**Kick-off: remote handling gantry manipulator**

The operator of a nuclear site must empty flooded storage bays of intermediate level waste. Nobody may enter a bay once its covers are off. We will supply a gantry that works a remotely controlled arm and grab in the bay and also handles the bay's covers. We expect to build two a year, as single orders. This is a premium product: safe recovery matters more than price.

**Work**
- Pick up 250 kg at a time from a bay floor 10 m below the working floor.
- Reach 2.3 m to the side of the point where the arm goes down, with the grab hanging plumb.
- Lift covers of 5 t, with 3.5 m of hook travel.
- Serve the same field, 5 m across and 5.5 m along, with both arm and cover hoist.
- Change tools without hands, even when arm and tool are 20 mm out of line.

**Site**
- Floor space of 12 x 16 m and headroom of 8 m.
- At most 28 t in all, on M24 floor anchors outside the field.
- Supplies: 400 V three-phase, at most 28 kW for the working drives; 24 V DC; wash water at 4 bar.
- The control cabinets stand away from the bay and are the site's. Whatever rides on the machine sees radiation and spray.
- Whatever has been under water must be washed on its way up.

**When something fails**
- On loss of power, no load may fall.
- If the cover hoist's drive breaks, the cover must stop within 25 mm.
- If a travel drive fails, or the drive that raises the arm, the machine must still come back to its parking place with nobody in the area.

Choice of processes and suppliers is open.

## Design

**What has to be carried**

The arm's rated case is 250 kg at full side reach with the grab plumb. With my estimates for grab and links, that tips the mast with about 21 kN m. With the grab swung outward as well it is about 29 kN m, and I size mast and slewing ring for that. The frame's worst case is both bridges in one bay, each loaded at the same side. All masses below are estimates until the parts are weighed.

**1. Two bridges on one runway**

One bridge with both trolleys would be cheaper. Each trolley is 2.66 m long over its buffers, so on 8.6 m girders their common field would be only 0.6 m wide. Two bridges meet along the runway instead. They share 6.3 m of length and 5.8 m of width.

**2. A frame of six columns**

- The columns stand 8.8 m apart across and 6.7 m apart along, on 1.4 m stools. Knee braces stiffen the corners and the field stays clear.
- A loaded wheel carries about (7.4 t x 0.84 + 1.6 t) x 9.81 / 2 = 38 kN. The arm stretched along the runway adds 29 x 0.84 / 1.8 = 14 kN to one wheel.
- With both bridges buffer to buffer in one bay, a runway beam sees about 150 kN m. Its section, 410 x 300 mm with 15 mm flanges, has 1.94 million mm³: 77 MPa.
- The mast bridge's girders are 450 mm deep and sag about 5 mm under the trolley.

**3. Guide on one rail, float on the other**

Wheels of 250 mm run on 50 x 40 mm flat bar. They have 5 mm of play a side on one rail and 13 mm on the other, so the span needs no fine tolerance. Each wheel sits between two 52 kN bearing units, which take up to 26 kN each. Hooks under the flanges stop a carriage from lifting off. On the floating runway they would clear the flange's edge and the beams' joint plates by only 10 mm, less than the wheels' float, so 5 mm packers behind their pads make that 15 mm.

**4. A telescopic mast, not ropes**

An arm on ropes would tip until its mass hung below them. A mast holds the moment.

Three long stages would need 3.6 m of travel each and sections of about 4.2 m. Above the folded arm, that puts the head at about 8.5 m, over the headroom. Six stages of 2 m keep it at 7.0 m.

- Seven square sections of 8 mm stainless 304 nest with 8 mm gaps. Shimmed bronze pads at the corners send their load straight into the side walls.
- A six-stage cylinder moves them. Stage 1 has a ring area of 4,261 mm², and at 21 MPa it lifts 89 kN. It needs up to 82 kN: 42 of weight and an estimated 40 of pad friction. The weakest, stage 5, lifts 3,377 mm² x 21 MPa = 71 kN, but each stage carries about 5 kN less weight than the one before. Stage 2 is the tightest: 3,770 mm² x 21 MPa = 79 kN against 77.
- Going down, a second pump fills the bores at only 6 bar: 51,071 mm² x 0.6 MPa = 31 kN. Beyond its own weight, the mast can't press harder than that on what it lands on, and a load washer stops it.

**5. A gimbal that gives way**

If a bridge travels while the grab is caught, a rigid mast would be bent. This one hangs in a two-axis gimbal, held plumb by four rubber buffers. A tilt switch stops the travel at 1.2 degrees; steel stops follow at 2.

**6. A three-part hydraulic arm**

Electric joints would put motors and electronics under water. Cylinders need hoses and one sensor cable. With shoulder and elbow open and the grab plumb, the reach is 775 + 663 + 566 + 697 - 68 = 2,633 mm.

| Axis | Needs, about | Has |
|---|---|---|
| Long travel | 4 kN | 12 kN from two 1.1 kW drives |
| Slew, leaning 1.2° | 0.6 kN m and ring friction | 1,500 N m x 82/36 = 3.4 kN m |
| Shoulder at full reach | 13 kN m | 2 x 106 kN x 78 mm = 16 kN m |
| Elbow at full reach | 8 kN m | 158 kN x 125 mm = 20 kN m |
| Cover hoist barrel | 2.0 kN m | 2.3 kN m |

The links are welded S355 plate, mostly 15 mm. Pins are 40 mm in bronze bushes. The shoulder has a 55 mm pin, as three cylinders load it. The jaws close with 134 kN on a 45 mm lever, which gives about 21 kN at the lips.

**7. A coupler that finds its tool**

Both halves have 11 mm bevels and 3 mm of side clearance, so they find each other from 25 mm aside. Two hydraulic plungers lock them, and flat-face couplings join the oil.

**8. A cover hoist that catches itself**

One 8 mm rope runs in four falls over an equaliser. A fall carries about 12.4 kN and the rope breaks at 63 kN. A load arrester on the barrel stops within 30 degrees: 80 mm x 0.52 / 2 = 21 mm at the hook.

**9. A second way home**

- Jockey wheels on jacks lift a carriage whose drive has seized, and six rope winches pull bridges and trolleys back.
- A 10 t chain hoist follows the mast and is meant to raise it alone: 98 kN against 82, plus about 40 x (98 x 0.2) / 29 = 27 kN of friction that its off-centre pull adds. That fails with the arm stretched; folded, it needs about 42 + 27 = 69 kN.
- Spring-applied brakes and load-holding valves act when power goes.

**10. Lines that follow 12 m of mast**

Energy chains feed the bridges and trolleys. A hose reeler stores 13 m for each line to the arm; its hoses pass over a roller at the mast's head and down inside the sections. Clamps on the last section take the reels' pull. The circuit board on the trolley is passive; inverters and controller stay in the cabinets.

**Making two a year**

No tooling pays at this volume.
- Most plates are laser cut, bars and hollow sections sawn, then welded. Frames and arm are painted.
- Wheels, axles, barrel, pins and bushes are turned.
- The slewing ring's seats are milled after welding, which would otherwise pull them out of flat.
- Bought: gearmotors, bearing units, cylinders, slewing ring, rotator, valves, reels, arrester and winches.

**Assembly and service**

1. Anchor the stools; bolt on columns, end beams and runways.
2. Build the carriages, join the girders and lift the bridges on.
3. Set the trolleys on their rails, then fit the hooks. The mast trolley is 2.42 m tall with its cradle; over rails at 5.55 m that makes 7.97 m and leaves no room for a crane under 8 m, so its bridge must be joined round it. How the trolley is held meanwhile is still to be planned.
4. Nest the mast from the inside out over its cylinder, fit the gimbal ring and lower both into the trolley. That takes over 9 m of height; under the site's 8 m, the mast must go up from the floor instead, with chain hoist and hose roller fitted last. Its clearances and lifting gear are still to be planned.
5. Build the arm under its slewing ring in a stand and bolt both to the mast's foot. Then lay hoses, reeve the rope and set the limits.

Lower mast pads slide out below with their stage run out. A wheel drops out of its carriage together with its axle.

**Check against the brief**

The model that follows has no spray frame, no stand-by pump, no room for a real chain hoist and no way in under 8 m for the mast and its trolley. These hold up its release.

| Target | Verdict |
|---|---|
| 250 kg in the grab | The arm holds it on paper at full reach: shoulder 16 kN m against 13, elbow 20 against 8; to be tested. Raising the mast with the arm stretched isn't shown: stage 2 has 2 kN to spare on an estimated friction |
| 10 m depth | Met: lips reach 11.2 m |
| 2.3 m side reach | Met: 2.6 m |
| 5 t covers | Rope factor 5; to be proof tested |
| 3.5 m hook travel | Met: 4.35 m |
| Common field 5 x 5.5 m | Met: 5.8 x 6.3 m |
| 20 mm misalignment | Met sideways: 25 mm; oil couplings to be tested |
| 12 x 16 m, 8 m high | Met once built: 10.2 x 14.0 m, 7.0 m. Missed for erection: ways in under 8 m for the mast and its trolley are still to be planned |
| 28 t | Met on an estimate of 24 t |
| 28 kW | Rated motor power is 27.6 kW, but losses come on top: missed with all drives at full load. The controller must keep some from running together; which ones is still to be settled |
| M24 anchors outside the field | Met: the innermost is 3.27 m from the middle, the field's edge 2.5 m |
| Washing on the way up | Mast: sixteen jets and two nozzles at 4 bar, to be tested. Arm and grab: missed, as they hang below the jets. They must come up through a spray frame on the bay's edge, whose jets and water are to be worked out |
| Radiation and spray | Not shown: the site must name the dose. Encoders and sensors to be tested, and cameras, hoses, cables and seals chosen for it |
| No load falls | Brakes and valves on every load; to be tested |
| Cover stops within 25 mm | 21 mm by the arrester's rating; to be tested. The rope's stretch as it catches the cover adds to that and must be worked out: beyond 4 mm, it takes a quicker arrester or a stiffer rope |
| Recovery without entry | Provided for travel; to be tested. Mast: missed, with the arm folded or spread. Folded, the chain hoist's pull is enough on paper, but a real hoist must be fitted in and a stand-by pump must drive the hose reeler. Spread, that pump must fold the arm first |
| Two a year | Met: no tooling |
| Price | Not costed |

**Trade-offs and open points**

- With the loaded arm stretched, the mast's cylinder has little to spare: about 7 kN on stage 1 and 2 to 4 kN on stages 2 and 3. The pads also run on faces that aren't machined after welding. Friction must be measured early. If it is higher, the cylinder needs larger ring areas, or the arm must fold before the mast rises.
- The arm has one oil supply. If it fails with the arm spread, the arm can't fold. A stand-by pump on the recovery supply must fold it before the chain hoist lifts, then drive the reeler so that the hoses wind in. Its flow, place and cable are still to be worked out.
- The hook's seat stops 370 mm above the floor, so covers need slings.
- The controller must open the elbow 15 degrees before the shoulder swings far down, or the second link meets the base. The controller is the site's, so this interlock has yet to be agreed with the operator.
- The individually selected mast cylinder and the jockey units are specials. A 10 t chain hoist with this lift will probably be heavier and larger than the 175 kg and the space allowed. The mast's head and the chain's ways through the sections must be laid out anew round a real one; 1 m of height is free.

design.py (build123d, millimetres) builds the pieces and their assembly, and ends with product, the parts list, where each made piece names the folder of its shop programs. Its other words: bodies: what moves as one, the first standing still; joins: how the copies of a body hold; joints: a tree, each at 0 in the pose drawn; stops: copies that meet at the end of a range; loops: pins that close a linkage; couples: gears, screws, belts and cables; cables: drawn only; order: each copy with the way it comes from, and how far; show: about six seconds of the product at work; stands: false if it is held, hung or bolted down; mounted: what a wall, door or bench holds; bends: pressed aside as the other moves; yearly: how many are made in a year; spec: the ratings, loads, sizes and flows of such a product; drives: what moves each axis; tools: tool points with their payload. Part 1 of 7:

FILE: design.py
"""Remote handling gantry manipulator: a six-column runway, a mast bridge with a gimballed telescopic mast
a three-part hydraulic arm with a clamshell grab, and a second bridge with the 5 t cover hoist."""

import math
from collections import defaultdict

from build123d import *


def grid(xs, ys):
    return [(x, y) for x in xs for y in ys]


def pair(half, middle=0):
    return (middle - half, middle + half)


def each(sizes):
    return sizes if isinstance(sizes, tuple) else (sizes,)


def polar(radius, angle, centre=(0, 0)):
    return (centre[0] + radius * math.cos(math.radians(angle)), centre[1] + radius * math.sin(math.radians(angle)))


def bolt_circle(diameter, count, first=0):
    return [polar(diameter / 2, first + 360 * k / count) for k in range(count)]


def corners(x0, x1, y0, y1, radius=0):
    return [(x0, y0, radius), (x1, y0, radius), (x1, y1, radius), (x0, y1, radius)]


X, Y, Z = Vector(1, 0, 0), Vector(0, 1, 0), Vector(0, 0, 1)
BOTH = (-1, 1)
UP = (Align.CENTER, Align.CENTER, Align.MIN)
DOWN = (Align.CENTER, Align.CENTER, Align.MAX)

# Fasteners, by thread: ISO 273 clearance hole, coarse pitch, hexagon across flats, head and nut heights
CLEAR = {3: 3.4, 6: 6.6, 8: 9, 10: 11, 12: 13.5, 16: 17.5, 20: 22}
PITCH = {3: 0.5, 6: 1, 8: 1.25, 10: 1.5, 12: 1.75, 16: 2, 20: 2.5, 30: 3.5}
FLATS = {3: 5.5, 8: 13, 10: 16, 12: 18, 16: 24, 20: 30}
HEAD_H = {8: 5.3, 10: 6.4, 12: 7.5, 16: 10, 20: 12.5}
NUT_H = {8: 6.8, 12: 10.8, 16: 14.8, 20: 18}
SUNK_HEAD_D = 13.44  # ISO 10642 M6
STANDARDS = {"Bolt": "ISO4017", "Cap screw": "ISO4762", "Button screw": "ISO7380", "Sunk screw": "ISO10642", "Nut": "ISO4032", "Stop nut": "ISO7040"}
# The mast's screws are A4-80, the slewing ring's 10.9, all others 8.8. Those of frame and ring are preloaded; every screw on what moves is set with thread locker

# One pivot serves gimbal, hook block, grab and the arm from the elbow on: a 40 pin in a 40 x 44 x 40 bronze bush, pressed into a welded boss
PIN_D, PIN_PLAY, CAP_D, CAP_T = 40, 0.05, 65, 8
BOSS_D, BOSS_SEAT, BUSH = 69.9, 70, (44, PIN_D + 0.1, 40)  # BUSH: outside, bore, length
WIPER, WIPER_RECESS = (50, PIN_D, 7), 15  # the arm's pin seals
WELD_GAP, THRUST_WASHER = 3, (64, PIN_D + 0.5, 2.8)  # weldments nest with this gap a side; a bronze washer, faced to suit, fills it
EXTRA_PLAY = 0.5  # a side, where plates and seams add up across a pivot: the jaws, their cylinder and links, and the elbow cylinder
NIPPLE_THREAD, GREASE_HOLE_D = (10, 1, 8), 4  # DIN 71412: thread, pitch, tapped depth
# The shoulder's pivot is larger, as three cylinders push against it: a 55 pin in ISO 4379 bushes of 55 x 60 x 40
SHOULDER_PIN_D, SHOULDER_BOSS_D, SHOULDER_BOSS_SEAT = 55, 89.9, 90
SHOULDER_BUSH, SHOULDER_WIPER = (60, SHOULDER_PIN_D + 0.1, BUSH[2]), (65, SHOULDER_PIN_D, WIPER[2])
SHOULDER_WASHER, SHOULDER_WAIST_L = (84, SHOULDER_PIN_D + 0.5, THRUST_WASHER[2]), 70

# Materials and finishes
STEEL, MILD, SHAFT_STEEL, WEAR_STEEL = "structural steel S355", "mild steel S235", "alloy steel 42CrMo4", "wear steel 450 HB"
STAINLESS, GALVANISED, BRONZE, ACETAL, LAMINATE = "stainless steel 304", "galvanised steel DX51D", "phosphor bronze", "acetal (POM)", "FR4"
ORANGE, YELLOW, BLACK, RED = "#ea9420 paint", "#f2b01e paint", "#26262a paint", "#c8202c paint"
GREY, SLATE, PALE, BLUE = "#7d8896 paint", "#4f6578 paint", "#d5d7dc paint", "#123f78 paint"
ZINC_PAINT = "#b4b8be paint"  # zinc-rich, on what is welded to a painted frame
ZINC, BRIGHT, SATIN = "zinc steel", "steel", "stainless steel"
PLATE_BREAK, SHEET_BREAK = 0.5, 0.3  # ground off the cut edges of flanges, decks, troughs and the plates that a hand meets from the floor

SPAN, BAY = 8800, 6700
COLUMN, FLANGE_T, WEB_T, SPLICE_T = 300, 15, 10, 20
STOOL_H, FRAME_TOP = 1400, 5030
RUNWAY_DEPTH, END_BEAM_DEPTH, END_BEAM_W = 410, 430, 190
RUNWAY_Z, END_BEAM_Z = FRAME_TOP - RUNWAY_DEPTH, FRAME_TOP - END_BEAM_DEPTH
COLUMN_Z = STOOL_H + SPLICE_T
COLUMN_WEB = COLUMN - 2 * FLANGE_T
CORNER_L, MIDDLE_L, STOOL_L = FRAME_TOP - COLUMN_Z, RUNWAY_Z - SPLICE_T - COLUMN_Z, STOOL_H - 2 * SPLICE_T
RUNWAY_L = BAY - COLUMN / 2  # from the middle column to a corner column, end plates included
END_BEAM_L = SPAN - WEB_T - 2 * FLANGE_T
BASE_PLATE, ANCHORS = (600, 500), grid(pair(240), pair(190))
SPLICE_PLATE, SPLICE_BOLTS = 360, grid(pair(75), pair(75))
RAKER, RAKER_ANGLE, RAKER_RUN, RAKER_FOOT = (100, 100, 5), 50, 820, (420, 250)
RAKER_L = RAKER_RUN / math.cos(math.radians(RAKER_ANGLE))
BRACE_OUT, BRACE_DEPTH, BRACE_W, BRACE_FLANGE_T, BRACE_WEB_T = 800, 200, 170, 12, 8  # BRACE_OUT: corner to outer face
BRACE_PAD, BRACE_BOLT_X, BRACE_BOLT_Y = (825, 1225), 1185, 50  # measured from the column
FLANGE_GAUGE, RUNWAY_BOLT_Z, HEAD_BOLT_Z, WINCH_BOLT_Z = 105, (4755, 4930), (4930, 4990), (4610, 4755)
END_BOLT_Y, END_BOLT_Z = 50, (4700, 4930)
JOINT_PLATE_W, JOINT_WAIST, JOINT_GAUGE, JOINT_BOLT_Z = 200, 100, 60, (4750, 4840, 4930)
SPARE_HOLES = grid(pair(70), (3600, 3800))
STRUT, STRUT_L, STRUT_Z = (40, 40, 3), 400, (2150, 2440, 2760, 2970)  # the site's cables are tied to these, on the far columns
RAIL, RAIL_L = (50, 40), 3420  # flat-bar crane rail; two lengths run from the middle over a corner column, 300 past the wheel at the stop
RAIL_TOP = FRAME_TOP + RAIL[1]
HEAD_PLATE_T, HEAD_PLATE_Z, HEAD_BEAM, HEAD_BEAM_X, HEAD_BEAM_Z = 30, (4890, 5260), (100, 160, 6), (-320, 150), 5160
LEAD_SHEAVE_AT, LEAD_SHEAVE_D, LEAD_SHEAVE_W, LEAD_CHEEK_T = (-265, -145, 5190), 150, 40, 10
SHEAVE_GROOVE = (4.3, 15, 45)  # DIN 15061 for an 8 rope: seat radius, depth, opening angle
LEAD_ROPE_R = 66
LEAD_SLEEVE = (32, 20.5, LEAD_SHEAVE_W + 0.6)  # outside, bore, length
LEAD_BOLT_GRIP = LEAD_SLEEVE[2] + 2 * LEAD_CHEEK_T
WINCH_X, WINCH_Z, WINCH_BOLTS = LEAD_SHEAVE_AT[0], 4680, pair(50)
ROPE_LUG, ROPE_LUG_Y = (120, 25, 18), 520  # ROPE_LUG: width at the root, radius round the eye, eye
WINCH_HOLES = [p for k in WINCH_BOLTS for p in ((k, 0, 0), (0, k, 0))]
EARTH_Z, CARRIAGE_EARTH_X, DECK_EARTH = 2100, 330, (730, -200)  # M8 earth bolts on column, bridge and trolley
CONNECTOR_BOX, CONNECTOR_Z, CONNECTOR_BOLT_Z = (600, 260, 800), 2650, (2350, 2950)
SOCKETS = [-290 - 65 * k for k in range(8)]  # its outlets, from the column's web

# End carriages: X along the rail, Y across, z = 0 on the axles. One running gear serves bridges and trolleys
WHEEL_D, WHEEL_FLANGE_D, WHEEL_W, WHEEL_HUB_D, WHEEL_HUB_W = 250, 280, 100, 110, 116
GUIDE_TREAD, FLOATING_TREAD, FLANGE_TAPER = 60, 76, 10  # one rail guides with 5 a side; on the other the wheels float 13, for the span's tolerance
WHEEL_BORE, AXLE_COLLAR_D, JOURNAL_D, STUB_D, PRESS_FIT, BEARING_FIT = 65, 72, 60, 50, 0.07, 0.02
WHEEL_KEY, DRIVE_KEY = (90, 18, 11, 7), (140, 14, 9, 5.5)  # DIN 6885 A: length, width, height, depth in the shaft
CARRIAGE_GAP, SIDE_T, TOP_T, END_T = 120, 20, 12, 20
CARRIAGE_HALF = CARRIAGE_GAP / 2 + SIDE_T
CARRIAGE_Z, NOSE_TOP, AXLE_SLOT = (-105, 160), 40, 80  # a wheel and its axle drop out of the slots as one
BEARING_SQUARE, BEARING_BOLTS, BEARING_FLANGE_T, BEARING_RING = 175, grid(pair(71.5), pair(71.5)), 18, (76, 3, 68)  # UCF 212
AXLE_SHOULDER, AXLE_END = CARRIAGE_HALF + BEARING_RING[1], CARRIAGE_HALF + BEARING_RING[2] + 7
STUB_L, GEARBOX_W = 170, 160
GEARBOX_Y = AXLE_END + STUB_L / 2
TORQUE_T, TORQUE_BOLT_Z = 15, pair(70)
BUFFER_D, BUFFER_L, BUFFER_Z = 100, 80, -30
JOCKEY_BOLTS, UPLIFT_BOLTS, UPLIFT_PAD, UPLIFT_T = pair(38), grid(pair(40), [50]), (140, 190), 25
UPLIFT_TOE, UPLIFT_LEG, UPLIFT_TOE_H, UPLIFT_GAP = 110, (160, 230), 60, 12  # from the rail's middle; the gap is under the flange, as the jacks lift 7
UPLIFT_PACKER_T = 5  # sets a bridge's hooks on the floating runway 15 clear of flange and joint plates, as the wheels float 13
JACK_GLAND_D = 16  # the jacks' cable goes down through the top
LIMIT_SWITCH, LIMIT_SWITCH_X, LIMIT_BOLT_Z, LIMIT_TARGET, LIMIT_TARGET_L = (60, 45, 135), (-195, 0), (-40, 10), (40, 50), 300
LIMIT_LEAD = 40  # the first switch over a target slows the trolley; the second stops it this far before the buffer
# half wheelbase, half length, half length of the top, places of jockey wheels, anti-uplift brackets and gland, half length of the gearbox, the motor's terminals
BRIDGE_CARRIAGE = {"name": "Bridge", "wheel": 900, "end": 1110, "top": 1110, "jockey": 640, "uplift": 380, "gland": -760, "gearbox": 105, "terminals": (-850, GEARBOX_Y + 135, 245)}
TROLLEY_CARRIAGE = {"name": "Trolley", "wheel": 810, "end": 1230, "top": 1020, "jockey": 400, "uplift": 640, "gland": 315, "gearbox": 140, "terminals": (410, GEARBOX_Y - 35, 110)}

# Bridges: X along the girders
BRIDGE_Y = {"mast": -5600, "hoist": 5600}
TROLLEY_X = {"mast": 1930, "hoist": 2930}
GIRDER_DEPTH = {"mast": 450, "hoist": 350}
GAUGE, GIRDER_W, GIRDER_Z, STOP_H = 1200, 260, 5060, 200
GIRDER_L = SPAN - 2 * CARRIAGE_HALF - 2 * END_T
GIRDER_BOLTS = grid(pair(80), (-50, 110))  # about the girder's web, from the axles
BRIDGE_AXLE_Z = RAIL_TOP + WHEEL_D / 2
TROLLEY_ROOM = GIRDER_L / 2 - TROLLEY_CARRIAGE["end"] - END_T - BUFFER_L  # its travel each way from the middle
TROLLEY_AXLE_Z = {kind: GIRDER_Z + depth + RAIL[1] + WHEEL_D / 2 for kind, depth in GIRDER_DEPTH.items()}
TROUGH_OUT, TROUGH_Z, RUNWAY_TROUGH_Z, TROUGH_T, TROUGH_L = 510, 5125, 4885, 2, 2480  # TROUGH_OUT: from the rail beside it
TROUGH_Y = -GAUGE / 2 - TROUGH_OUT
GIRDER_TROUGHS, RUNWAY_TROUGHS = (3550, 3), {-1: (6700, 4), 1: (6100, 5)}  # where a row ends, and how many it has
FEED_SIDE = {"mast": 1, "hoist": -1}  # the runway whose energy chain feeds each bridge
TROUGH_FOLD, TROUGH_BOLTS = (190, 75, TROUGH_T, 3), pair(1000)
OUTRIGGER, OUTRIGGER_L = (50, 50, 8), 600
RAMP_SECTION, RAMP_L, RAMP_ANGLE, RAMP_FOOT = (120, 45, 3), 1150, 26, GIRDER_TROUGHS[0]
RAMP_STAY_X, TOW_POST, TOW_POST_L, TOW_ARM_L = SPAN / 2, (60, 60, 4), 480, 1000
CHAIN_W, CHAIN_H, CHAIN_PITCH, CHAIN_BAND, CHAIN_PIN_D = 170, 100, 125, 12, 34
CHAIN_LOW_Z, CHAIN_FOOT_T, CHAIN_BOLTS = TROUGH_T + CHAIN_H / 2, 10, pair(45)
CHAIN_TOW_X, BRIDGE_TOW_Y, TOW_STOOL_L = 480, 400, 220
# Links in the trough, in the bend and in the upper run; places of the moving end and of the trough's screw that holds the fixed end
CHAINS = {
    "Mast energy chain": ((31, 7, 23), TROLLEY_X["mast"] + CHAIN_TOW_X, 3310),
    "Hoist energy chain": ((27, 6, 27), TROLLEY_X["hoist"] + CHAIN_TOW_X, 3310),
    "Mast runway chain": ((36, 7, 3), BRIDGE_Y["mast"] + BRIDGE_TOW_Y, -1100),
    "Hoist runway chain": ((4, 7, 36), BRIDGE_Y["hoist"] + BRIDGE_TOW_Y, 1980),
}
BRIDGE_BOX, BRIDGE_BOX_BOLTS = (300, 560, 420), pair(200)
BRIDGE_WINCH_Y = -1000

# Trolleys: the origin is on the mast's axis, level with the axles
DECK_T, DECK_TOP, DECK_HALF, DECK_OPENING = 15, CARRIAGE_Z[1] - TOP_T, 1200, 800
DECK_W = GAUGE - 2 * CARRIAGE_HALF
CROSS_BEAM, CROSS_BEAM_X = (120, 200, 8), 460
CROSS_BEAM_Z = DECK_TOP - DECK_T - CROSS_BEAM[1] / 2
TOW_BAR, TOW_BAR_L, TOW_BAR_OUT = (50, 40), 640, 270  # TOW_BAR_OUT: its middle, from the rail
GIMBAL_Z, GIMBAL_RANGE, TILT_TRIP = 4400, 2, 1.2  # the tilt switch stops the travel within 35 mm, before the steel stops meet
HANGER, HANGER_Y = (120, 120, 8), 305
CRADLE_SIDE, CRADLE_BAR, CRADLE_HALF = (120, 150, 8), (40, 150), 365
CRADLE_LUG = (80, 105, 30)  # width, drop, eye
HANGER_TOP = TROLLEY_AXLE_Z["mast"] + CROSS_BEAM_Z - CROSS_BEAM[1] / 2
HANGER_L = HANGER_TOP - GIMBAL_Z - CRADLE_SIDE[1] / 2
RING_BAR, RING_HALF_X, RING_HALF_Y = (40, 140), 330, 322  # inside of the gimbal ring
TRUNNION_L, TRUNNION_FLANGE, TRUNNION_BOLTS = 68, (100, 10), bolt_circle(76, 3, 90)
GIMBAL_BUSH = (*BUSH[:2], 25)
CENTRING_ANGLE, CENTRING_L, CENTRING_Z, CENTRING_BOLTS = (80, 150, 20), 200, 75, grid(pair(65), [45])
CENTRING_BUFFER_L, CENTRING_SQUEEZE, GIMBAL_STOP = 110, 1, (CENTRING_L, 20)
TRAY, TRAY_Z = (80, 40, 3), 4560
REEL_D, REELS = 460, ((-HANGER_Y, 4700), (220, GIMBAL_Z))
CRUSH_TUBE = (22, 4)
REEL_BOLTS, CAMERA_BOLTS, CAMERA_Y, CAMERA_BOX_X = pair(28), pair(30), -290, 170
RACK_LEG, RACK_LEG_X, RACK_H = (25, 40), (-540, -200), 815
RACK_PANEL, RACK_PANEL_L, RACK_PANEL_X = (450, 90, 3, 3), 510, -410
FILTER_X, FILTER_BOLTS, RACK_BOLT_Z = (-480, -300), pair(25), (-150, 150)
POWER_PACK_X, POWER_PACK_BOLTS = -880, grid(pair(260), pair(385))
SUMP = (540, 700, 640)  # the tank's lower part hangs through the deck: the mast takes 271 l when it goes down
TANK_Y, TANK_TOP, PUMP_MOTOR_Z = (-295, 350), 460, 580  # its upper part and the motor's axis, over the deck
REELER_X, REELER_Z, REELER_D, REELER_BOLTS = 1020, 290, 540, grid(pair(130), pair(300))
REELER_CORE_D, REELER_W, REELER_BAY = 340, 530, 66  # a bay of the drum takes two turns of twin hose a layer
STAND_POST, STAND_POST_AT, STAND_POST_L = (60, 60, 4), (790, -385), 760
STAND_PLATE, STAND_PLATE_T, STAND_PLATE_X = (580, 260), 10, 630
JUNCTION_BOX, JUNCTION_DEPTH, JUNCTION_X, LID_T = (250, 210, 3), 108, 770, 2
GASKET_T, POST_L = 2.5, JUNCTION_DEPTH + 2  # the lid stops on the posts and squeezes its gasket by 20%
POST_D, GLAND_D, LID_SCREWS, GLANDS = 20, 25, ((-105, 85), (105, 85), (105, -85), (-105, -85)), grid((-75, -25, 25, 75), (32, 78))
BOARD, BOARD_T, BOARD_HOLES, BOARD_SPACER_L = (160, 100), 1.6, grid((-74, 0, 74), pair(44)), 10
BOARD_CHANNELS, BOARD_INLET, BOARD_TERMINAL_Y, TERMINAL_WAY = (-46, -16, 24, 54), -14, -43, 5.08  # each channel's outlet, and its inlet beside it
BOARD_Y, TERMINAL_RAIL, TERMINAL_RAIL_Y, TERMINAL_RAIL_SCREWS = 47, (208, 60, 55), -42, pair(111)
VALVE_X, VALVE_BOLTS, VALVE_SECTION, VALVE_SECTIONS = 470, pair(85), (110, 150, 40), 10  # most of the stack lies behind the stand plate

# Cover hoist
# One compacted 8 mm rope of grade 2160 runs in four falls over an equaliser: it breaks at 63 kN, five times a fall's load
BARREL_D, BARREL_X, ROPE_D, ROPE_FALLS = 152, 60, 8, 2  # BARREL_D: at the grooves' floor
ROPE_GROOVE, GROOVED, BARREL_LAND_D, BARREL_FLANGE = (4.7, 3, 9, 60), (9, 195), 151, (192, 8)  # ROPE_GROOVE: floor, depth, pitch, angle; a three-faced seat for a round one
PEDESTAL_HALF, PEDESTAL_W, PEDESTAL_H, BARREL_Z = 255, 300, 380, 220  # outer faces from the barrel's middle; heights over the deck
BARREL_STUB_D, BARREL_KEY, BARREL_CAP_D = 60, (160, 18, 11, 7), 80
HOIST_GEARBOX_Y, HOIST_GEARBOX, ROTARY_LIMIT_BOLTS = PEDESTAL_HALF + BEARING_RING[2] + STUB_L / 2, 150, pair(70)
HOIST_ROOF, HOIST_PANEL, HOIST_PANEL_X, HOIST_PANEL_BOLTS = (1000, 320), (370, 300, 280), 330, pair(120)
HOOK_Z, HOOK_TRAVEL, HOOK_SHEAVE, HOOK_PLATE_T, HOOK_DROP = 4930, (-150, 4200), (168, 42, PIN_D + 0.1), 15, 170
HOOK_TIE_Z, ROPE_X, ROPE_R = -110, HOOK_SHEAVE[1] / 2, (BARREL_D + ROPE_D) / 2
EQUALISER_R, EQUALISER_W, EQUALISER_Z, ANCHOR_CHEEK_H = 56, 30, 60, 105
KEEPER_X, KEEPER_W, KEEPER_T = 50, 30, 8  # the load pin's keeper and its screw hold it in its measuring direction
ROPE_CLAMP, ROPE_CLAMP_X, HOIST_ROOF_T = (26, 44, 14), 210, 20  # each end keeps three dead turns before its clamp

# Mast: seven nested sections, A outermost. Heights are over the floor, drawn up
STAGES, STAGE_TRAVEL = "ABCDEFG", 2000
MAST_W, MAST_WALL, MAST_GAP = 600, 8, 8
MAST_BAND, LIFTING_POINT_H = (25, 140), 120
MAST_BOTTOM, MAST_L, MAST_STEP, MAST_FOOT = 3935, 2620, 48, 3550
# Sixteen pads guide each stage. They lie at the corners, so that their 29 kN goes straight into the side walls
PAD_W, PAD_L, PAD_PLAY, SHIM_T, PAD_SINK = 70, 100, 0.5, 1, 0.8
PAD_TONGUE = (40, 50, 8)  # on a lower pad's back, in a notch of the wall: it takes the screws, whose tips stay 5.5 under the running face
PAD_T, COLLAR_T, STOP_BLOCK = MAST_GAP - PAD_PLAY - SHIM_T, 15, (6, 40)
COLLAR_CLEAR = 3  # drawn up, between a collar and the section outside it
STOP_MARGIN = 15  # a stage ends on its piston both ways; the stop blocks only catch a section that has come off the cylinder
UPPER_PAD_SCREWS, LOWER_PAD_SCREWS = grid(pair(30), [0]), grid([(MAST_STEP - PAD_L) / 2], pair(13))
DIAPHRAGM_T, TOP_PLATE_T, FAIRLEAD_R = 20, 25, 8  # the top plate, A's diaphragm, carries all that hangs on the cylinder
HOSE_D, HOSE_X, HOSE_PITCH, HOSE_LINES, HOSE_SLOT = 16, 174, 36, 8, (26, 300)  # the arm's twin hoses lie in one row
CHAIN_AT, CHAIN_WAY_D, DRAW_WIRE_AT, WASH_NOZZLES, WAY_D = (-152, -128), 66, (-150, 135), grid([105], pair(140)), 30
# Multistage cylinder, by stage: tube, bore, thread, pitch, and its ring nut's diameter and height
# It lifts on the ring between a bore and the tube inside it: 89 kN on stage 1 and 71 kN at least, at working pressure.
# Stage 1 needs 82 kN at most: 42 of weight, and 40 of pad friction with the loaded arm out over a corner
RAM_STAGES = ((60, 0, 52, 2, 90, 45), (110, 95, 100, 2, 130, 22), (145, 130, 135, 2, 170, 22), (178, 160, 170, 3, 210, 22),
              (210, 190, 200, 3, 240, 22), (245, 220, 235, 3, 275, 22), (280, 255, 270, 3, 304, 22))
RAM_STAGE_L, RAM_STAGE_PISTON, RAM_STAGE_FLOOR = 2300, 100, MAST_STEP
LOAD_WASHER, ROD_SPIGOT, STAGE_VALVE = (100, 25), (42, 2, 30), (110, 130, 85)  # ROD_SPIGOT: thread, pitch, length
WORKING_BAR, RELIEF_BAR, PUMP_LITRES = 210, 250, 38  # litres a minute
LOWERING_BAR, LOWERING_LITRES = 6, 60  # the mast sinks by its weight, and a second pump only fills the bores: it can push with 31 kN at most
MAST_TOP = MAST_BOTTOM + MAST_L + TOP_PLATE_T
TRUNNION_BOSS = (BOSS_D, RING_HALF_X - MAST_W / 2 - WELD_GAP)
CENTRING_FACE = MAST_W / 2 + MAST_BAND[0] + CENTRING_BUFFER_L - CENTRING_SQUEEZE
HEAD_CHEEK_H, CHAIN_HOIST_BOLTS = 265, grid((-160, 60), [215])
CHAIN_BOX, CHAIN_BOX_T, CHAIN_OUTLET = ((-510, -310), pair(190), (-500, 270)), 3, (-175, 165)  # the hoist's container for 12 m of slack chain hangs beside the mast's head
HOSE_ROLLER_D, HOSE_GROOVE = 240, (33, 14)  # at the grooves' floor: 2SN hose of 16 mm bends to 115 at least
HOSE_ROLLER_AT = (HOSE_X + (HOSE_ROLLER_D + HOSE_D) / 2, 140)
HOSE_LANES = [HOSE_PITCH * (k - (HOSE_LINES - 1) / 2) for k in range(HOSE_LINES)]
TILT_SENSOR_AT, DRAW_WIRE_BOLTS = (190, -230), grid(pair(75), [-30])
WASH_PIPE, WASH_BEND_R, WASH_STANDOFF, WASH_TEE = (22, 2), 55, 15, (60, 40)  # WASH_TEE: run and branch
WASH_HALF, WASH_Z = MAST_W / 2 + COLLAR_T + WASH_STANDOFF + WASH_PIPE[0] / 2, MAST_BOTTOM + 15
WASH_JETS, WASH_JET_D, WASH_JET_ANGLE, WASH_LUG_AT = (-180, -60, 60, 180), 3, 20, (120, 30)  # a lug's screw: along a face, and over the ring
WASH_LUG, WASH_LUG_L = (25, WASH_STANDOFF), 55
FOOT_PLATE, FOOT_T, FOOT_OPENING, FOOT_BOLTS = (438, 550), 30, 300, grid((-120, 0, 120), pair(245))  # the recovery chain's lifting point is screwed into this plate
# The last section pulls its hoses and cables off their reels by clamps
HOSE_CLAMP, HOSE_CLAMP_Z, HOSE_CLAMP_BOLTS = (42, 294, 60), 5600, pair(2 * HOSE_PITCH)  # its screws lie free with stage 6 run out
REEL_CLAMP, REEL_CLAMP_X, REEL_CLAMP_BOLT, REEL_LINE_Y, REEL_LINE_Z = 24, -200, 28, 250, 3620

# Slew
SLEW_PLATE_T, SLEW_BORE, SLEW_PILOT, PILOT_PLAY = 25, 200, 3, 0.06  # both rings sit in recesses that are milled after welding, the upper one with the motor's seat
SLEW_TOP = MAST_FOOT - FOOT_T - SLEW_PLATE_T
SLEW_RACE_D, SLEW_H, SLEW_GEAR_TOP, SLEW_GEAR_W = 330, 120, -25, 50  # from the ring's top
SLEW_INNER_BOLTS, SLEW_OUTER_BOLTS = bolt_circle(260, 8, 22.5), bolt_circle(366, 12, 15)
MODULE, RING_TEETH, PINION_TEETH, BACKLASH = 5, 82, 36, 0.3
PINION_X = MODULE * (RING_TEETH + PINION_TEETH) / 2
SLEW_GEAR_D = MODULE * (RING_TEETH - 3)
SLEW_SPLINE = (8, 42, 48, 8)  # ISO 14: splines, inner and outer diameter, width
SLEW_SPIGOT_D, SLEW_MOTOR_BOLTS = 80, grid(pair(50), pair(50))
GUARD_T, GUARD_H, GUARD_RADII, GUARD_LAP = 3, 110, (214, 102), 10

# Arm. Pivots and outlines lie in the arm's plane: x from the mast's axis, height over the floor
SHOULDER, ELBOW, WRIST, TOOL = (775, 3120), (1193, 2594), (-215, 2676), (-160, 1760)
SHOULDER_RAM, ELBOW_RAM = ((620, 3100), (893, 2692)), ((950, 3180), (1335, 2585))  # barrel's pivot, rod's eye
WRIST_RAM, TILT_RAM = ((662, 2524), (13, 2520)), ((-335, 2660), (-398, 1932))
ROCKER_PIVOT, ROCKER_TIP, ROCKER_TIE, COUPLER_EYE = (-165, 1895), (-503, 1866), (-462, 1917), (-388, 1680)
RANGES = {"shoulder": (-40, 42), "elbow": (0, 75), "wrist": (-95, 5), "tool tilt": (-46, 74), "jaws": (-20, 50)}
PLUMB, ELBOW_EASED = {"gimbal roll": 0, "gimbal pitch": 0}, 15  # the elbow opens a little before the shoulder swings
FORK_T, WEB_PLATE_T, INNER_GAP, OUTER_GAP, SIDE_PLAY = 15, 10, 130, 170, 0.3  # SIDE_PLAY: between turned pieces
JOINT_W = OUTER_GAP - 2 * WELD_GAP
SHOULDER_RAM_Y, SHOULDER_EYE_W = 160, 50
PIN_GRIP = {"Wide pin": OUTER_GAP + 2 * FORK_T, "Narrow pin": INNER_GAP + 2 * FORK_T, "Long pin": 2 * SHOULDER_RAM_Y + SHOULDER_EYE_W + 2 * SIDE_PLAY,
            "Shoulder pin": OUTER_GAP + 2 * FORK_T, "Sheave pin": OUTER_GAP + 2 * HOOK_PLATE_T, "Jaw pin": 90, "Sync pin": 60 + 2 * (SIDE_PLAY + EXTRA_PLAY), "Load pin": 60.6}
GREASE_AT = {"Wide pin": 80, "Narrow pin": 80, "Shoulder pin": 80, "Jaw pin": 38, "Sync pin": 18, "Stub pin": 30, "Jaw pivot": 51, "Trunnion": 54}  # the cross hole, from under the head
GREASE_AT["Sheave pin"] = pair(10, PIN_GRIP["Sheave pin"] / 2)  # one under each sheave
JAW_EYE_W = PIN_GRIP["Jaw pin"] - 2 * (FORK_T + WELD_GAP + EXTRA_PLAY)
HEAD_GAP = PIN_GRIP["Long pin"] - 2 * FORK_T  # between the cheeks on the mast's head
RAM_TUBE_L, RAM_TUBE_SEAT, RAM_TUBE_TAPER = 2 * SHOULDER_RAM_Y - SHOULDER_EYE_W - 2 * SIDE_PLAY, 90, 32
STUB_PIN_L, JAW_PIVOT_L, PIN_FLANGE, PIN_FLANGE_BOLTS = 42, 81, (85, 8), bolt_circle(66, 6, 90)
# Flanged pins: length, flange, screws and their thread
FLANGED_PINS = {"Stub pin": (STUB_PIN_L, PIN_FLANGE, PIN_FLANGE_BOLTS, 8), "Jaw pivot": (JAW_PIVOT_L, PIN_FLANGE, PIN_FLANGE_BOLTS, 8), "Trunnion": (TRUNNION_L, TRUNNION_FLANGE, TRUNNION_BOLTS, 10)}
ELBOW_PLATE, ELBOW_PLATE_T, ELBOW_GAP = ((-100, 70), pair(80)), 25, OUTER_GAP + 4 * FORK_T  # the elbow cylinder's trunnions sit in plates on packers, under the covers
# Cylinders: bore, barrel, rod, closed length, stroke, where the barrel begins, its end before the eye when closed, widths at the pivot and at the eye
RAMS = {
    "Shoulder": (80, 92, 40, 380, 200, 43, 43, SHOULDER_EYE_W, SHOULDER_EYE_W),
    "Elbow": (110, 121, 50, 428, 414, -135, 44, ELBOW_GAP - 2 * (WELD_GAP + EXTRA_PLAY), JOINT_W),
    "Wrist": (90, 104, 50, 630, 430, -200, 58, JOINT_W, INNER_GAP - 2 * WELD_GAP),
    "Tilt": (90, 104, 50, 595, 355, 45, 58, INNER_GAP - 2 * WELD_GAP, JOINT_W),
    "Jaw": (90, 104, 45, 327, 161, 42, 42, JAW_EYE_W, JAW_EYE_W),
}
SOCKET_FLOOR = {"Elbow": ELBOW_GAP / 2 + ELBOW_PLATE_T - TRUNNION_L - 1, "Wrist": OUTER_GAP / 2 + FORK_T - STUB_PIN_L - 1}  # from the axis: 16 and 12 of collar over the bore
PISTON_L, RAM_END_WALL, RAM_EYE_D, GUARDED_RAMS = 36, 16, 64, ("Elbow", "Tilt")
BASE_R, BASE_Z, BASE_DECK_Z, BASE_END, BASE_FLOOR_END, NOSE_T, NOSE_LAP = 215, 3085, 3235, 1020, 450, 8, 20
TURNTABLE_T, TURNTABLE_TOP = 25, SLEW_TOP - SLEW_H
NECK, NECK_L = (2 * BASE_R - 10, 8), TURNTABLE_TOP - TURNTABLE_T - BASE_DECK_Z - WEB_PLATE_T
ROOF_X, ROOF_ANGLE, ROOF_R = 165, 36, 15
ROOF_FOLD = (WEB_PLATE_T, (ROOF_X, BASE_DECK_Z + WEB_PLATE_T / 2), 0, (60, (ROOF_ANGLE, ROOF_R), 98, (-ROOF_ANGLE, ROOF_R), 692))
ROOF_NOTCH = (170, 136, 20)  # depth, width, corner radius: the elbow cylinder's tail swings in it
COVER_T, COVER_POSTS = 3, ((70, 3160), (400, 3130), (760, 3262), (995, 3280))
FIRST_LINK_L = math.dist(SHOULDER, ELBOW)
FIRST_LINK_ANGLE = math.degrees(math.atan2(ELBOW[1] - SHOULDER[1], ELBOW[0] - SHOULDER[0]))
FIRST_WEBS = (((55, 4), (FIRST_LINK_L - 55, 4)), ((180, -68), (570, -68)))  # along and across the link
PIPE_D, PIPES, PIPE_Y, PIPE_CLAMP_X, PIPE_CLAMP_BOLTS = 16, (-72, -48, 0, 24), 97, (290, 470), (-24,)
SECOND_OUTLINE = [(-265, 2626, 45), (-100, 2615), (480, 2590, 60), (662, 2452, 55), (800, 2545, 40), (880, 2480, 30), (1100, 2480, 30), (1200, 2512, 60), (1380, 2535, 45),
                  (1380, 2645, 45), (1290, 2668, 60), (1090, 2668, 60), (1000, 2640, 60), (835, 2640, 30), (790, 2725, 30), (677, 2785, 50), (540, 2722, 60), (-265, 2726, 45)]
SECOND_WEBS = (((70, 2710), (760, 2710)), ((70, 2622), (620, 2622)), ((900, 2505), (1080, 2505)))
SECOND_WINDOW, SECOND_CLAMP = corners(700, 790, 2655, 2685, 14), (204, 2612)
DOUBLER_OUTLINE = [(600, 2600, 20), (700, 2585, 30), (735, 2508, 8), (800, 2551, 45), (882, 2485, 25), (1095, 2485, 20), (1140, 2560, 20), (1120, 2635, 20),
                   (832, 2635, 35), (786, 2721, 25), (677, 2779, 45), (600, 2744, 10)]
SENSOR_GUARD, SENSOR_GUARD_X, HOSE_GUIDE, HOSE_GUIDE_L, HOSE_GUIDE_AT = (60, 30, 3), (-120, 200), (76, 4), 190, (990, 2505)
HOSE_GUIDE_Y = (OUTER_GAP + HOSE_GUIDE[0]) / 2 + 2 * FORK_T
THIRD_OUTLINE = [(-388, 2730, 45), (-378, 2630, 45), (-305, 2573, 60), (-256, 2363, 200), (-231, 2141), (-230, 1963), (-207, 1712, 45), (-110, 1712, 45), (-104, 2095), (-113, 2288),
                 (-92, 2405, 100), (-26, 2470, 40), (62, 2470, 45), (58, 2575, 60), (-115, 2732, 120)]
THIRD_WEBS = (((-212, 1960), (-232, 2400)), ((-124, 1960), (-130, 2330)))
ROCKER_OUTLINE = [(-562, 1868, 45), (-510, 1805, 40), (-455, 1832, 30), (-359, 1884, 120), (-240, 1860, 80), (-120, 1838, 42), (-118, 1935, 42), (-240, 1958), (-385, 1998, 150), (-500, 1950, 80)]
TIE_BAR_D, LINK_R = 28, 46
LINK_L = math.dist(ROCKER_TIP, COUPLER_EYE)

# Coupler and the gate that it locks on to
GATE_Z, GATE_FLOOR_T, GATE_X, GATE_GAP = 1465, 20, (-495, 130), OUTER_GAP + 2 * (FORK_T + WELD_GAP)
LEAD_IN, LEAD_IN_ANGLE = 11, 20  # gate sides and coupler cheeks are both bevelled: the coupler finds the gate from 25 mm aside
GATE_BAR, GATE_BAR_D, GATE_WALL_X, GATE_TOP = (-400, 1520), 40, (40, 60), 1592
COUPLER_FLOOR_X, COUPLER_FLOOR_Z = (-330, 19.7), 1490
PLUNGER_D, PLUNGERS, LOCK, LOCK_BORE, LOCK_STROKE, LOCK_GLAND, LOCK_PISTON = 30, pair(42), (100, 80, 70), 40, 45, 25, 20
LOCK_BOLTS = grid((-85, -15), pair(31))
PLUNGER_Z = COUPLER_FLOOR_Z + FORK_T + LOCK[2] / 2
# Flat-face couplings join the oil ways of rotator and jaws as the coupler swings home; screws and outlet are measured from them
COUPLING_X, COUPLING, COUPLING_PORTS = -120, (56, 126), grid([0], (-45, -15, 15, 45))
COUPLING_SCREWS, MANIFOLD_SCREWS, MANIFOLD_OUTLET = grid([-48], pair(45)), grid([55], pair(48)), 92

# Rotator and grab. A shell is drawn shut, about its pivot
GRAB_X, CARRIER_TOP, CARRIER_PLATE, CARRIER_CHEEK_Y = -228, 1190, (215, 400), 190
ROTATOR_D, ROTATOR_BOTTOM, ADAPTER_T = 200, 1275, 22
ROTATOR_BOLTS, ADAPTER_BOLTS = bolt_circle(140, 4, 45), bolt_circle(200, 4, 45)
JAW_PIVOT, JAW_OPEN, JAW_SEAL_RECESS = (190, 1030), 50, 8
SHELL_W, SHELL_T, SHELL_R, SHELL_CENTRE, SHELL_ARC, SHELL_LEAD = 422, 8, 228, (62, -26), (185, 258), 20
SHELL_SIDE_T = 20  # the pivots stand out from these plates
LIP, LIP_REACH = (15, 90), 15
TOOTH, TOOTH_L, TOOTH_Y = (18, 44), 125, (-175, -35, 105)
CROSS_TUBE, CROSS_TUBE_AT, JAW_EYE, JAW_LUG_Y = (101.6, 12.5), (-106, -39), polar(70, 140), 37.5
JAW_LUG_R, JAW_LUG_WRAP = 38, 60
SYNC_R, SYNC_Y, SYNC_LUG_T, SYNC_EYE_R, SYNC_SLEEVE = 90, 112, 25, 42, (*BUSH[:2], 30)  # twin links inside the grab, for 120 kN on a one-sided bite
SYNC_MID = math.degrees(math.acos(SYNC_R / JAW_PIVOT[0]))
SYNC_HOLES = [polar(SYNC_R, angle) for angle in pair(SYNC_MID, JAW_OPEN / 2)]  # the shells agree when shut and when open by JAW_OPEN


# ---------------------------------------------------------------- Shapes that many pieces share


def centred(length, width, radius=0):
    return corners(*pair(length / 2), *pair(width / 2), radius)


def outline(points):
    """A polygon through (x, y) or (x, y, corner radius), anticlockwise."""
    with BuildSketch() as sketch:
        Polygon(*[p[:2] for p in points], align=None)
        for x, y, radius in (p for p in points if len(p) > 2 and p[2]):
            fillet(sketch.vertices().sort_by_distance((x, y, 0))[0], radius)
    return sketch.sketch


def lobes(*circles):
    """The taut outline round circles (centre, radius), given anticlockwise."""
    touch = []
    for (a, ra), (b, rb) in zip(circles, circles[1:] + circles[:1]):
        angle = math.degrees(math.atan2(b[1] - a[1], b[0] - a[0]) - math.acos((ra - rb) / math.dist(a, b)))
        touch.append((polar(ra, angle, a), polar(rb, angle, b), angle))
    with BuildSketch() as sketch:
        with BuildLine():
            for (start, end, angle), (onward, _, turned), (centre, radius) in zip(touch, touch[1:] + touch[:1], circles[1:] + circles[:1]):
                Line(start, end)
                ThreePointArc(end, polar(radius, angle + (turned - angle) % 360 / 2, centre), onward)
        make_face()
    return sketch.sketch


def disc(diameter):
    with BuildSketch() as sketch:
        Circle(diameter / 2)
    return sketch.sketch


def plate(shape, thickness, holes=(), windows=()):
    """A profiled plate about its middle plane. shape and windows: corner lists or sketches; holes: (diameter, centres)."""
    rim, *openings = (outline(s) if isinstance(s, list) else s for s in (shape, *windows))
    with BuildPart() as part:
        with BuildSketch(Plane.XY.offset(-thickness / 2)):
            add(rim)
            for opening in openings:
                add(opening, mode=Mode.SUBTRACT)
            for diameter, centres in holes:
                with Locations(*centres):
                    Circle(diameter / 2, mode=Mode.SUBTRACT)
        extrude(amount=thickness, dir=Z)
    return part.part


def dressed(blank):
    """A plate with both edges of its outline broken."""
    with BuildPart() as part:
        add(blank)
        chamfer([edge for face in part.faces().filter_by(Axis.Z) for edge in face.outer_wire().edges()], PLATE_BREAK)
    return part.part


def drill(diameter, points, along, depth):
    """Holes in the part being built, from points on a face."""
    with Locations(*[Plane(origin=p, z_dir=along) for p in points]):
        Cylinder(diameter / 2, depth, align=UP, mode=Mode.SUBTRACT)


def boss(diameter, points, along, height):
    """Round bosses on the part being built."""
    with Locations(*[Plane(origin=p, z_dir=along) for p in points]):
        Cylinder(diameter / 2, height, align=UP)


def block(xs, ys, zs, mode=Mode.ADD):
    """A block between these bounds, on the part being built."""
    with Locations((xs[0], ys[0], zs[0])):
        Box(xs[1] - xs[0], ys[1] - ys[0], zs[1] - zs[0], align=(Align.MIN,) * 3, mode=mode)


def bar(section, length, mitres=(0, 0), holes=()):
    """A sawn length along X about its middle: section is (w, h) solid or (w, h, wall) hollow; holes as for drill()."""
    w, h, *wall = section
    with BuildPart() as part:
        with BuildSketch(Plane.YZ):
            if wall:
                RectangleRounded(w, h, 2 * wall[0])
                RectangleRounded(w - 2 * wall[0], h - 2 * wall[0], wall[0], mode=Mode.SUBTRACT)
            else:
                Rectangle(w, h)
        extrude(amount=length / 2 + w, both=True)
        for end, mitre in zip(BOTH, mitres):
            split(bisect_by=Plane((end * length / 2, 0, 0), z_dir=(-end, end * math.tan(math.radians(mitre)), 0)))
        for hole in holes:
            drill(*hole)
    return part.part


def angle_bar(section, length, holes=()):
    """A sawn angle along X, its heel on the axis, legs along +Y and +Z."""
    w, h, wall = section
    with BuildPart() as part:
        with BuildSketch(Plane.YZ):
            Polygon((0, 0), (w, 0), (w, wall), (wall, wall), (wall, h), (0, h), align=None)
        extrude(amount=length / 2, both=True)
        for hole in holes:
            drill(*hole)
    return part.part


def turned(profile, holes=()):
    """A piece turned about Z through (radius, z) or (radius, z, corner radius), anticlockwise."""
    section = outline(profile)
    with BuildPart() as part:
        with BuildSketch(Plane.XZ):
            add(section)
        revolve(axis=Axis.Z)
        for hole in holes:
            drill(*hole)
    return part.part


def sleeve(outer, bore, length, lead=1):
    """The profile of a ring standing on z = 0, with a lead-in at its four edges."""
    r, b = outer / 2, bore / 2
    return [(b + lead, 0), (r - lead, 0), (r, lead), (r, length - lead), (r - lead, length), (b + lead, length), (b, length - lead), (b, lead)]


def tapped_end(thread, z, depth, point=140):
    """The profile of a blind tapped hole, from its mouth on the top face at z down to the drill's point."""
    core, drilled = (thread - PITCH[thread]) / 2, depth + 3 * PITCH[thread]
    return [(thread / 2, z), (thread / 2, z - depth), (core, z - depth), (core, z - drilled), (0, z - drilled - core * math.tan(math.radians(90 - point / 2)))]


def fold_stations(fold):
    """(point, heading) at each end of every straight of a fold, on its middle line.
    A fold is (thickness, start, heading, run); the run goes straight, (angle, inside radius), straight, ..."""
    thickness, point, heading, run = fold
    stations = [(point, heading)]
    for step in run:
        if isinstance(step, tuple):
            square = math.copysign(90, step[0])
            centre = polar(step[1] + thickness / 2, heading + square, point)
            heading += step[0]
            point = polar(step[1] + thickness / 2, heading - square, centre)
        else:
            point = polar(step, heading, point)
        stations.append((point, heading))
    return stations


def folded(fold, width, holes=()):
    """A folded or rolled strip: its section lies in XY, its width along Z about the middle."""
    stations = fold_stations(fold)
    left, right = ([polar(side * fold[0] / 2, heading + 90, point) for point, heading in stations] for side in (1, -1))
    with BuildPart() as part:
        with BuildSketch(Plane.XY.offset(-width / 2)):
            with BuildLine():
                for edge in (right, left):
                    for k, step in enumerate(fold[3]):
                        if isinstance(step, tuple):
                            TangentArc(edge[k], edge[k + 1], tangent=polar(1, stations[k][1]))
                        else:
                            Line(edge[k], edge[k + 1])
                Line(left[0], right[0])
                Line(left[-1], right[-1])
            make_face()
        extrude(amount=width, dir=Z)
        for hole in holes:
            drill(*hole)
    return part.part


def channel_fold(width, legs, thickness, radius):
    """A U whose outside bottom lies on y = 0, with its legs toward +Y."""
    knee = radius + thickness
    return (thickness, (thickness / 2 - width / 2, legs), -90, (legs - knee, (90, radius), width - 2 * knee, (90, radius), legs - knee))


def gear(module, teeth, backlash):
    """The outline of a spur gear with 20 degree involute flanks and a tooth on +X."""
    pitch, pressure = module * teeth / 2, math.radians(20)
    base, root, tip = pitch * math.cos(pressure), pitch - 1.25 * module, pitch + module

    def half_tooth(r):
        roll = math.acos(min(base / r, 1))
        return math.degrees((math.pi * module - backlash) / 4 / pitch + math.tan(pressure) - pressure - math.tan(roll) + roll)

    with BuildSketch() as sketch:
        with BuildLine():
            for middle in (360 * k / teeth for k in range(teeth)):
                rise, fall = ([polar(r, middle + side * half_tooth(r)) for r in (pitch - module, pitch, tip)] for side in BOTH)
                foot = half_tooth(pitch - module) + math.degrees(0.12 * module / root)
                ThreePointArc(*rise)
                Line(rise[2], fall[2])
                ThreePointArc(*fall)
                Polyline(fall[0], polar(root, middle + foot), polar(root, middle + 360 / teeth - foot), polar(pitch - module, middle + 360 / teeth - half_tooth(pitch - module)))
        make_face()
    return sketch.sketch


# ---------------------------------------------------------------- Standard fasteners


def make_bolt(d, length):
    with BuildPart() as part:
        with BuildSketch():
            RegularPolygon(FLATS[d] / 2, 6, major_radius=False)
        extrude(amount=HEAD_H[d])
        Cylinder(d / 2, length, align=DOWN)
    return part.part


def make_nut(d):
    with BuildPart() as part:
        with BuildSketch():
            RegularPolygon(FLATS[d] / 2, 6, major_radius=False)
            Circle(d / 2, mode=Mode.SUBTRACT)
        extrude(amount=NUT_H[d])
    return part.part


def make_stop_nut(d):
    with BuildPart() as part:
        add(make_nut(d))
        with BuildSketch(Plane.XY.offset(NUT_H[d])):
            Circle(0.7 * d)
            Circle(d / 2, mode=Mode.SUBTRACT)
        extrude(amount=0.3 * d)
    return part.part


def make_cap_screw(d, length):
    with BuildPart() as part:
        Cylinder(FLATS[d] / 2, d, align=UP)
        Cylinder(d / 2, length, align=DOWN)
        with BuildSketch(Plane.XY.offset(d)):
            RegularPolygon(0.4 * d, 6, major_radius=False)
        extrude(amount=-d / 2, mode=Mode.SUBTRACT)
    return part.part


def make_button_screw(d, length):
    return turned([(0, -length), (d / 2, -length), (d / 2, 0), (0.875 * d, 0), (0.875 * d, 0.15 * d), (0.4 * d, 0.55 * d), (0, 0.55 * d)])


def make_sunk_screw(d, length):
    return turned([(0, -length), (d / 2, -length), (d / 2, (d - SUNK_HEAD_D) / 2), (SUNK_HEAD_D / 2, 0), (0, 0)])


# ---------------------------------------------------------------- Frame


def make_base_plate():
    return dressed(plate(centred(*BASE_PLATE, 10), SPLICE_T, [(26, ANCHORS)]))


def make_stool_flange():
    return dressed(plate(centred(COLUMN, STOOL_L), FLANGE_T))


def make_stool_web():
    return plate(centred(COLUMN_WEB, STOOL_L), WEB_T)


def make_splice_plate():
    return dressed(plate(centred(SPLICE_PLATE, SPLICE_PLATE, 10), SPLICE_T, [(CLEAR[20], SPLICE_BOLTS)]))


def make_raker():
    vent = (8, [(0, RAKER[0] / 2, 0)], -Y, RAKER[2])
    return bar(RAKER, RAKER_L, (RAKER_ANGLE, RAKER_ANGLE - 90), [vent])


def make_raker_foot():
    return dressed(plate(centred(*RAKER_FOOT, 10), FLANGE_T, [(26, grid(pair(RAKER_FOOT[0] / 2 - 50), [0]))]))


def make_corner_flange():
    rows = sorted({z - COLUMN_Z for z in RUNWAY_BOLT_Z + HEAD_BOLT_Z + WINCH_BOLT_Z})
    return dressed(plate(corners(*pair(COLUMN / 2), 0, CORNER_L), FLANGE_T, [(CLEAR[20], grid(pair(FLANGE_GAUGE), rows)), (CLEAR[16], about((0, COLUMN_Z), SPARE_HOLES))]))


def make_cable_strut():
    return bar(STRUT, STRUT_L)


def make_corner_web():
    holes = [(CLEAR[20], grid(pair(END_BOLT_Y), [z - COLUMN_Z for z in END_BOLT_Z])), (CLEAR[12], grid([0], [z - COLUMN_Z for z in CONNECTOR_BOLT_Z])), (8, [(0, EARTH_Z - COLUMN_Z)])]
    return plate(corners(*pair(COLUMN_WEB / 2), 0, CORNER_L), WEB_T, holes)


def make_middle_flange():
    return dressed(plate(corners(*pair(COLUMN / 2), 0, MIDDLE_L), FLANGE_T))


def make_middle_web():
    return plate(corners(*pair(COLUMN_WEB / 2), 0, MIDDLE_L), WEB_T)


def make_brace_outer_flange():
    return bar((BRACE_FLANGE_T, BRACE_W), 2 * BRACE_OUT - BRACE_FLANGE_T, (-45, 45))


def make_brace_inner_flange():
    return bar((BRACE_FLANGE_T, BRACE_W), 2 * (BRACE_OUT - BRACE_DEPTH) + BRACE_FLANGE_T, (-45, 45))


def make_brace_web():
    near, far = BRACE_OUT - BRACE_DEPTH + BRACE_FLANGE_T, BRACE_OUT - BRACE_FLANGE_T
    return plate([(-near, near), (near, near), (far, far), (-far, far)], BRACE_WEB_T)

def make_brace_pad():
    return plate(corners(*BRACE_PAD, *pair(END_BEAM_W / 2)), FLANGE_T, [(CLEAR[20], grid([BRACE_BOLT_X], pair(BRACE_BOLT_Y)))])


def make_runway_top_flange():
    return dressed(plate(corners(FLANGE_T, RUNWAY_L - FLANGE_T, *pair(COLUMN / 2)), FLANGE_T))


def make_runway_bottom_flange():
    holes = grid([COLUMN / 2 + BRACE_BOLT_X, RUNWAY_L - BRACE_BOLT_X], pair(BRACE_BOLT_Y)) + [p for p in SPLICE_BOLTS if p[0] > 0]
    return dressed(plate(corners(FLANGE_T, RUNWAY_L - FLANGE_T, *pair(COLUMN / 2)), FLANGE_T, [(CLEAR[20], holes)]))


def make_runway_web():
    return plate(corners(FLANGE_T, RUNWAY_L - FLANGE_T, FLANGE_T, RUNWAY_DEPTH - FLANGE_T), WEB_T)


def make_runway_end_plate():
    return plate(corners(*pair(COLUMN / 2), 0, RUNWAY_DEPTH), FLANGE_T, [(CLEAR[20], grid(pair(FLANGE_GAUGE), [z - RUNWAY_Z for z in RUNWAY_BOLT_Z]))])


def make_runway_joint_plate():
    """Narrow at the top, where the anti-uplift brackets pass."""
    wide, narrow, waist = COLUMN / 2, JOINT_PLATE_W / 2, RUNWAY_DEPTH - JOINT_WAIST
    shape = [(-wide, 0), (wide, 0), (wide, waist), (narrow, waist, 8), (narrow, RUNWAY_DEPTH), (-narrow, RUNWAY_DEPTH), (-narrow, waist, 8), (-wide, waist)]
    return plate(shape, FLANGE_T, [(CLEAR[20], grid(pair(JOINT_GAUGE), [z - RUNWAY_Z for z in JOINT_BOLT_Z]))])


def make_runway_rail():
    return bar(RAIL, RAIL_L)


def make_end_beam_top_flange():
    return dressed(plate(centred(END_BEAM_L, END_BEAM_W), FLANGE_T))


def make_end_beam_bottom_flange():
    return dressed(plate(centred(END_BEAM_L, END_BEAM_W), FLANGE_T, [(CLEAR[20], grid(pair((SPAN - WEB_T) / 2 - BRACE_BOLT_X), pair(BRACE_BOLT_Y)))]))


def make_end_beam_web():
    return plate(corners(*pair(END_BEAM_L / 2), FLANGE_T, END_BEAM_DEPTH - FLANGE_T), WEB_T)


def make_end_beam_plate():
    return plate(corners(*pair(END_BEAM_W / 2), 0, END_BEAM_DEPTH), FLANGE_T, [(CLEAR[20], grid(pair(END_BOLT_Y), [z - END_BEAM_Z for z in END_BOLT_Z]))])


def make_head_plate():
    """The long-travel end stop on a corner column, sawn from wide flat; X is up. It bears 78 kN, more than a buffer gives."""
    low, high = HEAD_PLATE_Z
    bolts = [(z - (low + high) / 2, y, -HEAD_PLATE_T / 2) for y, z in grid(pair(FLANGE_GAUGE), HEAD_BOLT_Z)]
    return bar((COLUMN, HEAD_PLATE_T), high - low, holes=[(CLEAR[20], bolts, Z, HEAD_PLATE_T)])


def make_head_beam():
    return bar(HEAD_BEAM, HEAD_BEAM_X[1] - HEAD_BEAM_X[0])


def make_lead_cheek():
    """Threaded on the head beam; its origin is the beam's axis."""
    w, h, wall = HEAD_BEAM
    pin = (LEAD_SHEAVE_AT[1], LEAD_SHEAVE_AT[2] - HEAD_BEAM_Z)
    return plate(corners(pin[0] - 60, w / 2 + 20, -h / 2 - 20, h / 2 + 45, 20), LEAD_CHEEK_T, [(CLEAR[20], [pin])], [centred(w + 0.4, h + 0.4, 2 * wall)])


def rope_sheave(diameter, width, bore):
    seat, depth, angle = SHEAVE_GROOVE
    rim, flare = diameter / 2, math.radians(angle / 2)
    apex = rim - depth + seat - seat / math.sin(flare)
    groove = outline([(apex, 0, seat), *grid([rim], pair((rim - apex) * math.tan(flare)))])
    with BuildPart() as part:
        with BuildSketch(Plane.XZ):
            with Locations(((diameter + bore) / 4, 0)):
                Rectangle((diameter - bore) / 2, width)
            add(groove, mode=Mode.SUBTRACT)
        revolve(axis=Axis.Z)
    return part.part


def make_lead_sheave():
    """Turns the recovery rope from the winch along the runway."""
    return rope_sheave(LEAD_SHEAVE_D, LEAD_SHEAVE_W, LEAD_SLEEVE[0] + 0.3)


def make_lead_sleeve():
    """The sheave runs on it, and it holds the cheeks apart against the bolt."""
    return turned(sleeve(*LEAD_SLEEVE, 0.6))


def make_winch_plate():
    holes = [(CLEAR[20], grid([-FLANGE_GAUGE], [z - WINCH_Z for z in WINCH_BOLT_Z])), (CLEAR[12], grid([WINCH_X], WINCH_BOLTS))]
    return plate(corners(WINCH_X - 40, 40 - FLANGE_GAUGE, *pair(115), 12), FLANGE_T, holes)


def make_recovery_winch():
    """Stands on z = 0; the drum's axis lies along X. In normal work its clutch is open and the drum follows the travel, wound in by a spring."""
    with BuildPart() as part:
        block(pair(70), pair(90), (0, 25))
        for x in pair(62):
            block(pair(8, x), pair(70), (25, 110))
        boss(170, [(-70, 0, 115)], X, 30)  # clutch
        boss(170, [(70, 0, 115)], -X, 30)  # take-up spring
        boss(110, [(-40, 0, 115)], X, 80)
        block(pair(55), pair(45), (185, 290))
        drill(12, WINCH_HOLES, Z, 20)
    return part.part


def make_connector_box():
    """The base's connector, on two stand-off arms that reach the column's web at x = 0."""
    w, d, h = CONNECTOR_BOX
    arms = [(0, 0, z - CONNECTOR_Z) for z in CONNECTOR_BOLT_Z]
    with BuildPart() as part:
        boss(60, arms, -X, 220)
        block((-220 - w, -220), pair(d / 2), pair(h / 2))
        block((-205 - w, -235), (-d / 2 - 6, -d / 2), pair(h / 2 - 15))
        boss(60, [(-380, -d / 2, 200), (-380, -d / 2, 60)], -Y, 40)
        boss(50, [(x, 0, z) for x in SOCKETS for z in (h / 2, -h / 2 - 30)], Z, 30)
        drill(12, arms, -X, 25)
    return part.part


# ---------------------------------------------------------------- End carriages


def carriage_side(carriage, more_holes=()):
    end, top, (low, high) = carriage["end"], carriage["top"], CARRIAGE_Z
    nose = [(end, NOSE_TOP), (top, NOSE_TOP, 10), (top, high)] if top < end else [(end, high)]
    rim = outline([(-end, low), (end, low), *nose, *((-p[0], *p[1:]) for p in reversed(nose))])
    with BuildSketch() as shape:
        add(rim)
        with Locations(*grid(pair(carriage["wheel"]), [low])):
            SlotCenterToCenter(-2 * low, AXLE_SLOT, rotation=90, mode=Mode.SUBTRACT)
    bearings, hooks = ([(a + x, z) for a in pair(carriage[name]) for x, z in bolts] for name, bolts in (("wheel", BEARING_BOLTS), ("uplift", UPLIFT_BOLTS)))
    return plate(shape.sketch, SIDE_T, [(16, bearings), (20, hooks), *more_holes])


def carriage_top(carriage, more_holes=()):
    jockey = [(a + x, 0) for a in pair(carriage["jockey"]) for x in JOCKEY_BOLTS]
    return plate(centred(2 * carriage["top"], CARRIAGE_GAP), TOP_T, [(CLEAR[12], jockey), (JACK_GLAND_D + 0.5, [(carriage["gland"], 0)]), *more_holes])


def make_bridge_side():
    return carriage_side(BRIDGE_CARRIAGE, [(20, [(a + x, z) for a in pair(GAUGE / 2) for x, z in GIRDER_BOLTS])])


def make_trolley_side():
    return dressed(carriage_side(TROLLEY_CARRIAGE, [(8, grid(LIMIT_SWITCH_X, LIMIT_BOLT_Z))]))


def make_bridge_top():
    return carriage_top(BRIDGE_CARRIAGE, [(CLEAR[12], grid(BRIDGE_BOX_BOLTS, [0]) + grid([BRIDGE_WINCH_Y + y for y in WINCH_BOLTS], [0])), (8, [(CARRIAGE_EARTH_X, 0)])])


def make_trolley_top():
    return carriage_top(TROLLEY_CARRIAGE)


def make_bridge_end():
    return plate(corners(*pair(CARRIAGE_HALF), *CARRIAGE_Z), END_T, [(CLEAR[12], [(0, BUFFER_Z)])])


def make_trolley_end():
    return plate(corners(*pair(CARRIAGE_HALF), CARRIAGE_Z[0], NOSE_TOP), END_T, [(CLEAR[12], [(0, BUFFER_Z)])])


def nose_section():
    return (TROLLEY_CARRIAGE["end"] - TROLLEY_CARRIAGE["top"] + TOP_T, CARRIAGE_Z[1] - NOSE_TOP, TOP_T)


def make_nose_angle():
    return angle_bar(nose_section(), CARRIAGE_GAP)


def make_torque_bracket():
    far = GEARBOX_Y + GEARBOX_W / 2
    return plate([(CARRIAGE_HALF, -95), (far, -95, 15), (far, 110, 15), (CARRIAGE_HALF, 145)], TORQUE_T, [(CLEAR[12], grid([GEARBOX_Y], TORQUE_BOLT_Z))])
